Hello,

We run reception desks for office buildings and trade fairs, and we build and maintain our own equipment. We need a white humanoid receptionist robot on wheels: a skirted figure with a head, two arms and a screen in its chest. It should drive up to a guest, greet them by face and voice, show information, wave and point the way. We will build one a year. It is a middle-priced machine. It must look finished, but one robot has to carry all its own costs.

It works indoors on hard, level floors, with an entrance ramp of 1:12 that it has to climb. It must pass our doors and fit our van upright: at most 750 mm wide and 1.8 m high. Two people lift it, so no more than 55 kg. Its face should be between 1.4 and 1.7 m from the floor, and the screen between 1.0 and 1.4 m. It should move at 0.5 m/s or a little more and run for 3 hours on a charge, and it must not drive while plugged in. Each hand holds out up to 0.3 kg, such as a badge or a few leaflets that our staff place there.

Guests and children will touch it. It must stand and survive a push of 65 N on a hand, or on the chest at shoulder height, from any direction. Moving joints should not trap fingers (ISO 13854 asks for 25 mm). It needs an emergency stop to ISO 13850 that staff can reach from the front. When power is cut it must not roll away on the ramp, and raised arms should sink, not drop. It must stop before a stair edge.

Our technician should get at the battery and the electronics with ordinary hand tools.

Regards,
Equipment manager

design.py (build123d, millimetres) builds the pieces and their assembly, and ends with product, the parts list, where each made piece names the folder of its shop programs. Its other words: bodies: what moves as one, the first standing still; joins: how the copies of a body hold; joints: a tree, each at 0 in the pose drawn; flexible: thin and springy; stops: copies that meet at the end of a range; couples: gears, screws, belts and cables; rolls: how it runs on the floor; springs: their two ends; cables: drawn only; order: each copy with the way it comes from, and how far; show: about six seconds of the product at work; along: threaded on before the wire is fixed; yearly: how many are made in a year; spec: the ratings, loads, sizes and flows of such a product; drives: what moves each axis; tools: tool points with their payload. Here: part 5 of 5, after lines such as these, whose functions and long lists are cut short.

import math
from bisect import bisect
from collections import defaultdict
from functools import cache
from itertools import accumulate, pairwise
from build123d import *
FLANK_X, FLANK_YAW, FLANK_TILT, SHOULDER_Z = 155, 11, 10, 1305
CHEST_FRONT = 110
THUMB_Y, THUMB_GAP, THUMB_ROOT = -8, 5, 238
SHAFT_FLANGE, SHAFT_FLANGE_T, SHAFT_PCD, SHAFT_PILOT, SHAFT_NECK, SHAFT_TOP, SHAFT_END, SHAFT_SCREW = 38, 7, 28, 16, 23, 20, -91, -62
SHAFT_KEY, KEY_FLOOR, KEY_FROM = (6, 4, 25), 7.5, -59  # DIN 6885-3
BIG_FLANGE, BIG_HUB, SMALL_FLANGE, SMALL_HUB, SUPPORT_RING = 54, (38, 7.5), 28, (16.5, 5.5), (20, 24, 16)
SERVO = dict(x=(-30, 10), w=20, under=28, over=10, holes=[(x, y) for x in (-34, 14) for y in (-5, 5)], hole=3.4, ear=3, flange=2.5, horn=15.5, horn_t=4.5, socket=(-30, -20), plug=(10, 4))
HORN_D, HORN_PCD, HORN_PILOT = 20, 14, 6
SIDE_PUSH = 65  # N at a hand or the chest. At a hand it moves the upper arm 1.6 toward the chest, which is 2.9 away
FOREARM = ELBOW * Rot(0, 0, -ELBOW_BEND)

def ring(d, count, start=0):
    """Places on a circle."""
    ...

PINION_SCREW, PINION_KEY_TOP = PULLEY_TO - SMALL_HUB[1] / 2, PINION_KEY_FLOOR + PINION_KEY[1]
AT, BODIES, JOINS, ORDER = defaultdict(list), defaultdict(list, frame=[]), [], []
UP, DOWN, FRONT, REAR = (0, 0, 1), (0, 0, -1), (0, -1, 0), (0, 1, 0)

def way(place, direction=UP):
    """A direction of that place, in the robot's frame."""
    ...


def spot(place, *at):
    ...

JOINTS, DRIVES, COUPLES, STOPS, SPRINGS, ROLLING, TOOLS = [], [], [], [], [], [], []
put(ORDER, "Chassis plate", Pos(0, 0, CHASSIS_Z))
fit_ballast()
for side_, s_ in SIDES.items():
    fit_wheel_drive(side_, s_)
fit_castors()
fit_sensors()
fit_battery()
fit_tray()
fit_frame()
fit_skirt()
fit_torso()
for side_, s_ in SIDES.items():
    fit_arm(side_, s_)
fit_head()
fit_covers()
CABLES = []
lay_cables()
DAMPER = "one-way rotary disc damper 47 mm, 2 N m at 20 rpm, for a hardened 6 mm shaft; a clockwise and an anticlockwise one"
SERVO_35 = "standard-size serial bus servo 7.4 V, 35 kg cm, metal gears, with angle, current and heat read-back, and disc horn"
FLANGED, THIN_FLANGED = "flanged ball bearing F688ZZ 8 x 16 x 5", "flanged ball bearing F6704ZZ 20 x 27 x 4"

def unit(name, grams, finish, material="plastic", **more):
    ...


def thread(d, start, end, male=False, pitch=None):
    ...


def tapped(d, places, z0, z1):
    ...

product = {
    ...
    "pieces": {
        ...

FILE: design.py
        "Servo horn": unit(SERVO_35, 4, "aluminium", "aluminium", threads=tapped(3, ring(HORN_PCD, 4, 45), SERVO["horn"], SERVO["horn"] - SERVO["horn_t"])),
        "Big pulley": unit("timing pulley HTD 5M, 32 teeth, for a 15 belt, bore 20 with keyway", 105, "aluminium", "aluminium", threads=[thread(5, (-BIG_HUB[0] / 2, 0, SHAFT_SCREW), (-KEY_FLOOR - SHAFT_KEY[1], 0, SHAFT_SCREW))]),
        "Small pulley": unit("timing pulley HTD 5M, 16 teeth, for a 15 belt, bore 8 with keyway", 24, "aluminium", "aluminium", threads=[thread(3, (-SMALL_HUB[0] / 2, 0, PINION_SCREW), (-PINION_KEY_TOP, 0, PINION_SCREW))]),
        "Belt": unit("timing belt HTD 280-5M-15", 16, "black rubber", "rubber"),
        "Key": unit("parallel key DIN 6885-3 A 6 x 4 x 25", 4.5, "steel", "steel"),
        "Small key": unit("parallel key DIN 6885 A 2 x 2 x 22", 0.7, "steel", "steel"),
        "Servo grommet": unit("servo mounting grommet with brass eyelet for M3", 0.4, "black rubber", "rubber"),
        "Damper": unit(DAMPER, 48, "zinc steel", "steel"),
        "Damper rotor": unit(DAMPER, 7, "steel", "steel"),
        "Circlip": unit("circlip DIN 471 20 x 1.2", 1.3, "blackened steel", "spring steel"),
        "E-clip": {"bought": "DIN6799 8"},
        "6804 outer ring": {"bought": "BEARING 6804"},
        "6804 inner ring": {"bought": "BEARING 6804"},
        "6805 outer ring": {"bought": "BEARING 6805"},
        "6805 inner ring": {"bought": "BEARING 6805"},
        "F688 outer ring": unit(FLANGED, 3, "steel", "steel"),
        "F688 inner ring": unit(FLANGED, 1, "steel", "steel"),
        "F6704 outer ring": unit(THIN_FLANGED, 4, "steel", "steel"),
        "F6704 inner ring": unit(THIN_FLANGED, 2.5, "steel", "steel"),
        "Lock nut M8": {"bought": "ISO7040 M8"},
        "Lock nut M10": {"bought": "ISO7040 M10"},
        "Insert M3": {"bought": "INSERT M3x5"},
        "Insert M4": {"bought": "INSERT M4x8"},
        "Insert M5": {"bought": "INSERT M5x8"},
        "Tapping screw 2.9": {"bought": "TAPPING 2.9x9.5"},
        "Tapping screw 2.2": {"bought": "TAPPING 2.2x6.5"},
        "Button screw M3x6": {"bought": "ISO7380 M3x6"},
        "Button screw M3x8": {"bought": "ISO7380 M3x8"},
        "Button screw M3x12": {"bought": "ISO7380 M3x12"},
        "Button screw M4x6": {"bought": "ISO7380 M4x6"},
        "Button screw M4x8": {"bought": "ISO7380 M4x8"},
        "Button screw M4x10": {"bought": "ISO7380 M4x10"},
        "Button screw M4x30": {"bought": "ISO7380 M4x30"},
        "Button screw M5x8": {"bought": "ISO7380 M5x8"},
        "Button screw M5x12": {"bought": "ISO7380 M5x12"},
        "Button screw M6x12": {"bought": "ISO7380 M6x12"},
        "Button screw M6x16": {"bought": "ISO7380 M6x16"},
        "Screw M3x10": {"bought": "ISO4762 M3x10"},
        "Screw M3x12": {"bought": "ISO4762 M3x12"},
        "Screw M3x16": {"bought": "ISO4762 M3x16"},
        "Screw M4x12": {"bought": "ISO4762 M4x12"},
        "Screw M4x18": {"bought": "ISO4762 M4x18"},
        "Screw M5x12": {"bought": "ISO4762 M5x12"},
        "Screw M5x14": {"bought": "ISO4762 M5x14"},
        "Screw M5x16": {"bought": "ISO4762 M5x16"},
        "Screw M5x30": {"bought": "ISO4762 M5x30"},
        "Screw M6x16": {"bought": "ISO4762 M6x16"},
        "Screw M8x25": {"bought": "ISO4762 M8x25"},
        "Set screw M3x4": {"bought": "ISO4026 M3x4"},
        "Set screw M4x6": {"bought": "ISO4026 M4x6"},
        "Set screw M5x8": {"bought": "ISO4026 M5x8"},
    },
    "bodies": dict(BODIES),
    "joins": JOINS,
    "joints": JOINTS,
    "stops": STOPS,
    "springs": SPRINGS,
    "couples": COUPLES,
    "drives": DRIVES,
    "tools": TOOLS,
    "rolls": {"along": [0, -1, 0], "wheels": ROLLING},
    "cables": CABLES,
    "order": ORDER,
    "show": [
        {"move": {"roll": 500, "left elbow": -55, "right elbow": -55}, "seconds": 1.5},
        {"move": {"neck pan": 45, "left shoulder": 65, "left elbow": 20}, "seconds": 1.5},
        {"move": {"neck tilt": -12, "left elbow": -20}, "seconds": 0.7},
        {"move": {"left elbow": 20}, "seconds": 0.7},
        {"move": {"neck pan": -45, "neck tilt": 0, "left shoulder": 0, "left elbow": 0, "right shoulder": 60, "right elbow": -60}, "seconds": 1.5},
        {"move": {"neck pan": 0, "neck tilt": 18, "right shoulder": 0, "right elbow": 0}, "seconds": 1.4},
        {"move": {"neck tilt": 0}, "seconds": 0.5},
    ],
    "spec": {"size": [732, 692, 1600], "grams": 54000, "volts": 25.6, "watts": 120, "run_hours": 3,
             "loads": [{"on": "Hand left-1", "newtons": SIDE_PUSH, "way": way(FOREARM), "at": spot(FOREARM, THUMB_ROOT, 0, 0)},
                       {"on": "Chest-1", "newtons": SIDE_PUSH, "way": list(REAR), "at": [0, -CHEST_FRONT, SHOULDER_Z]}]},
}
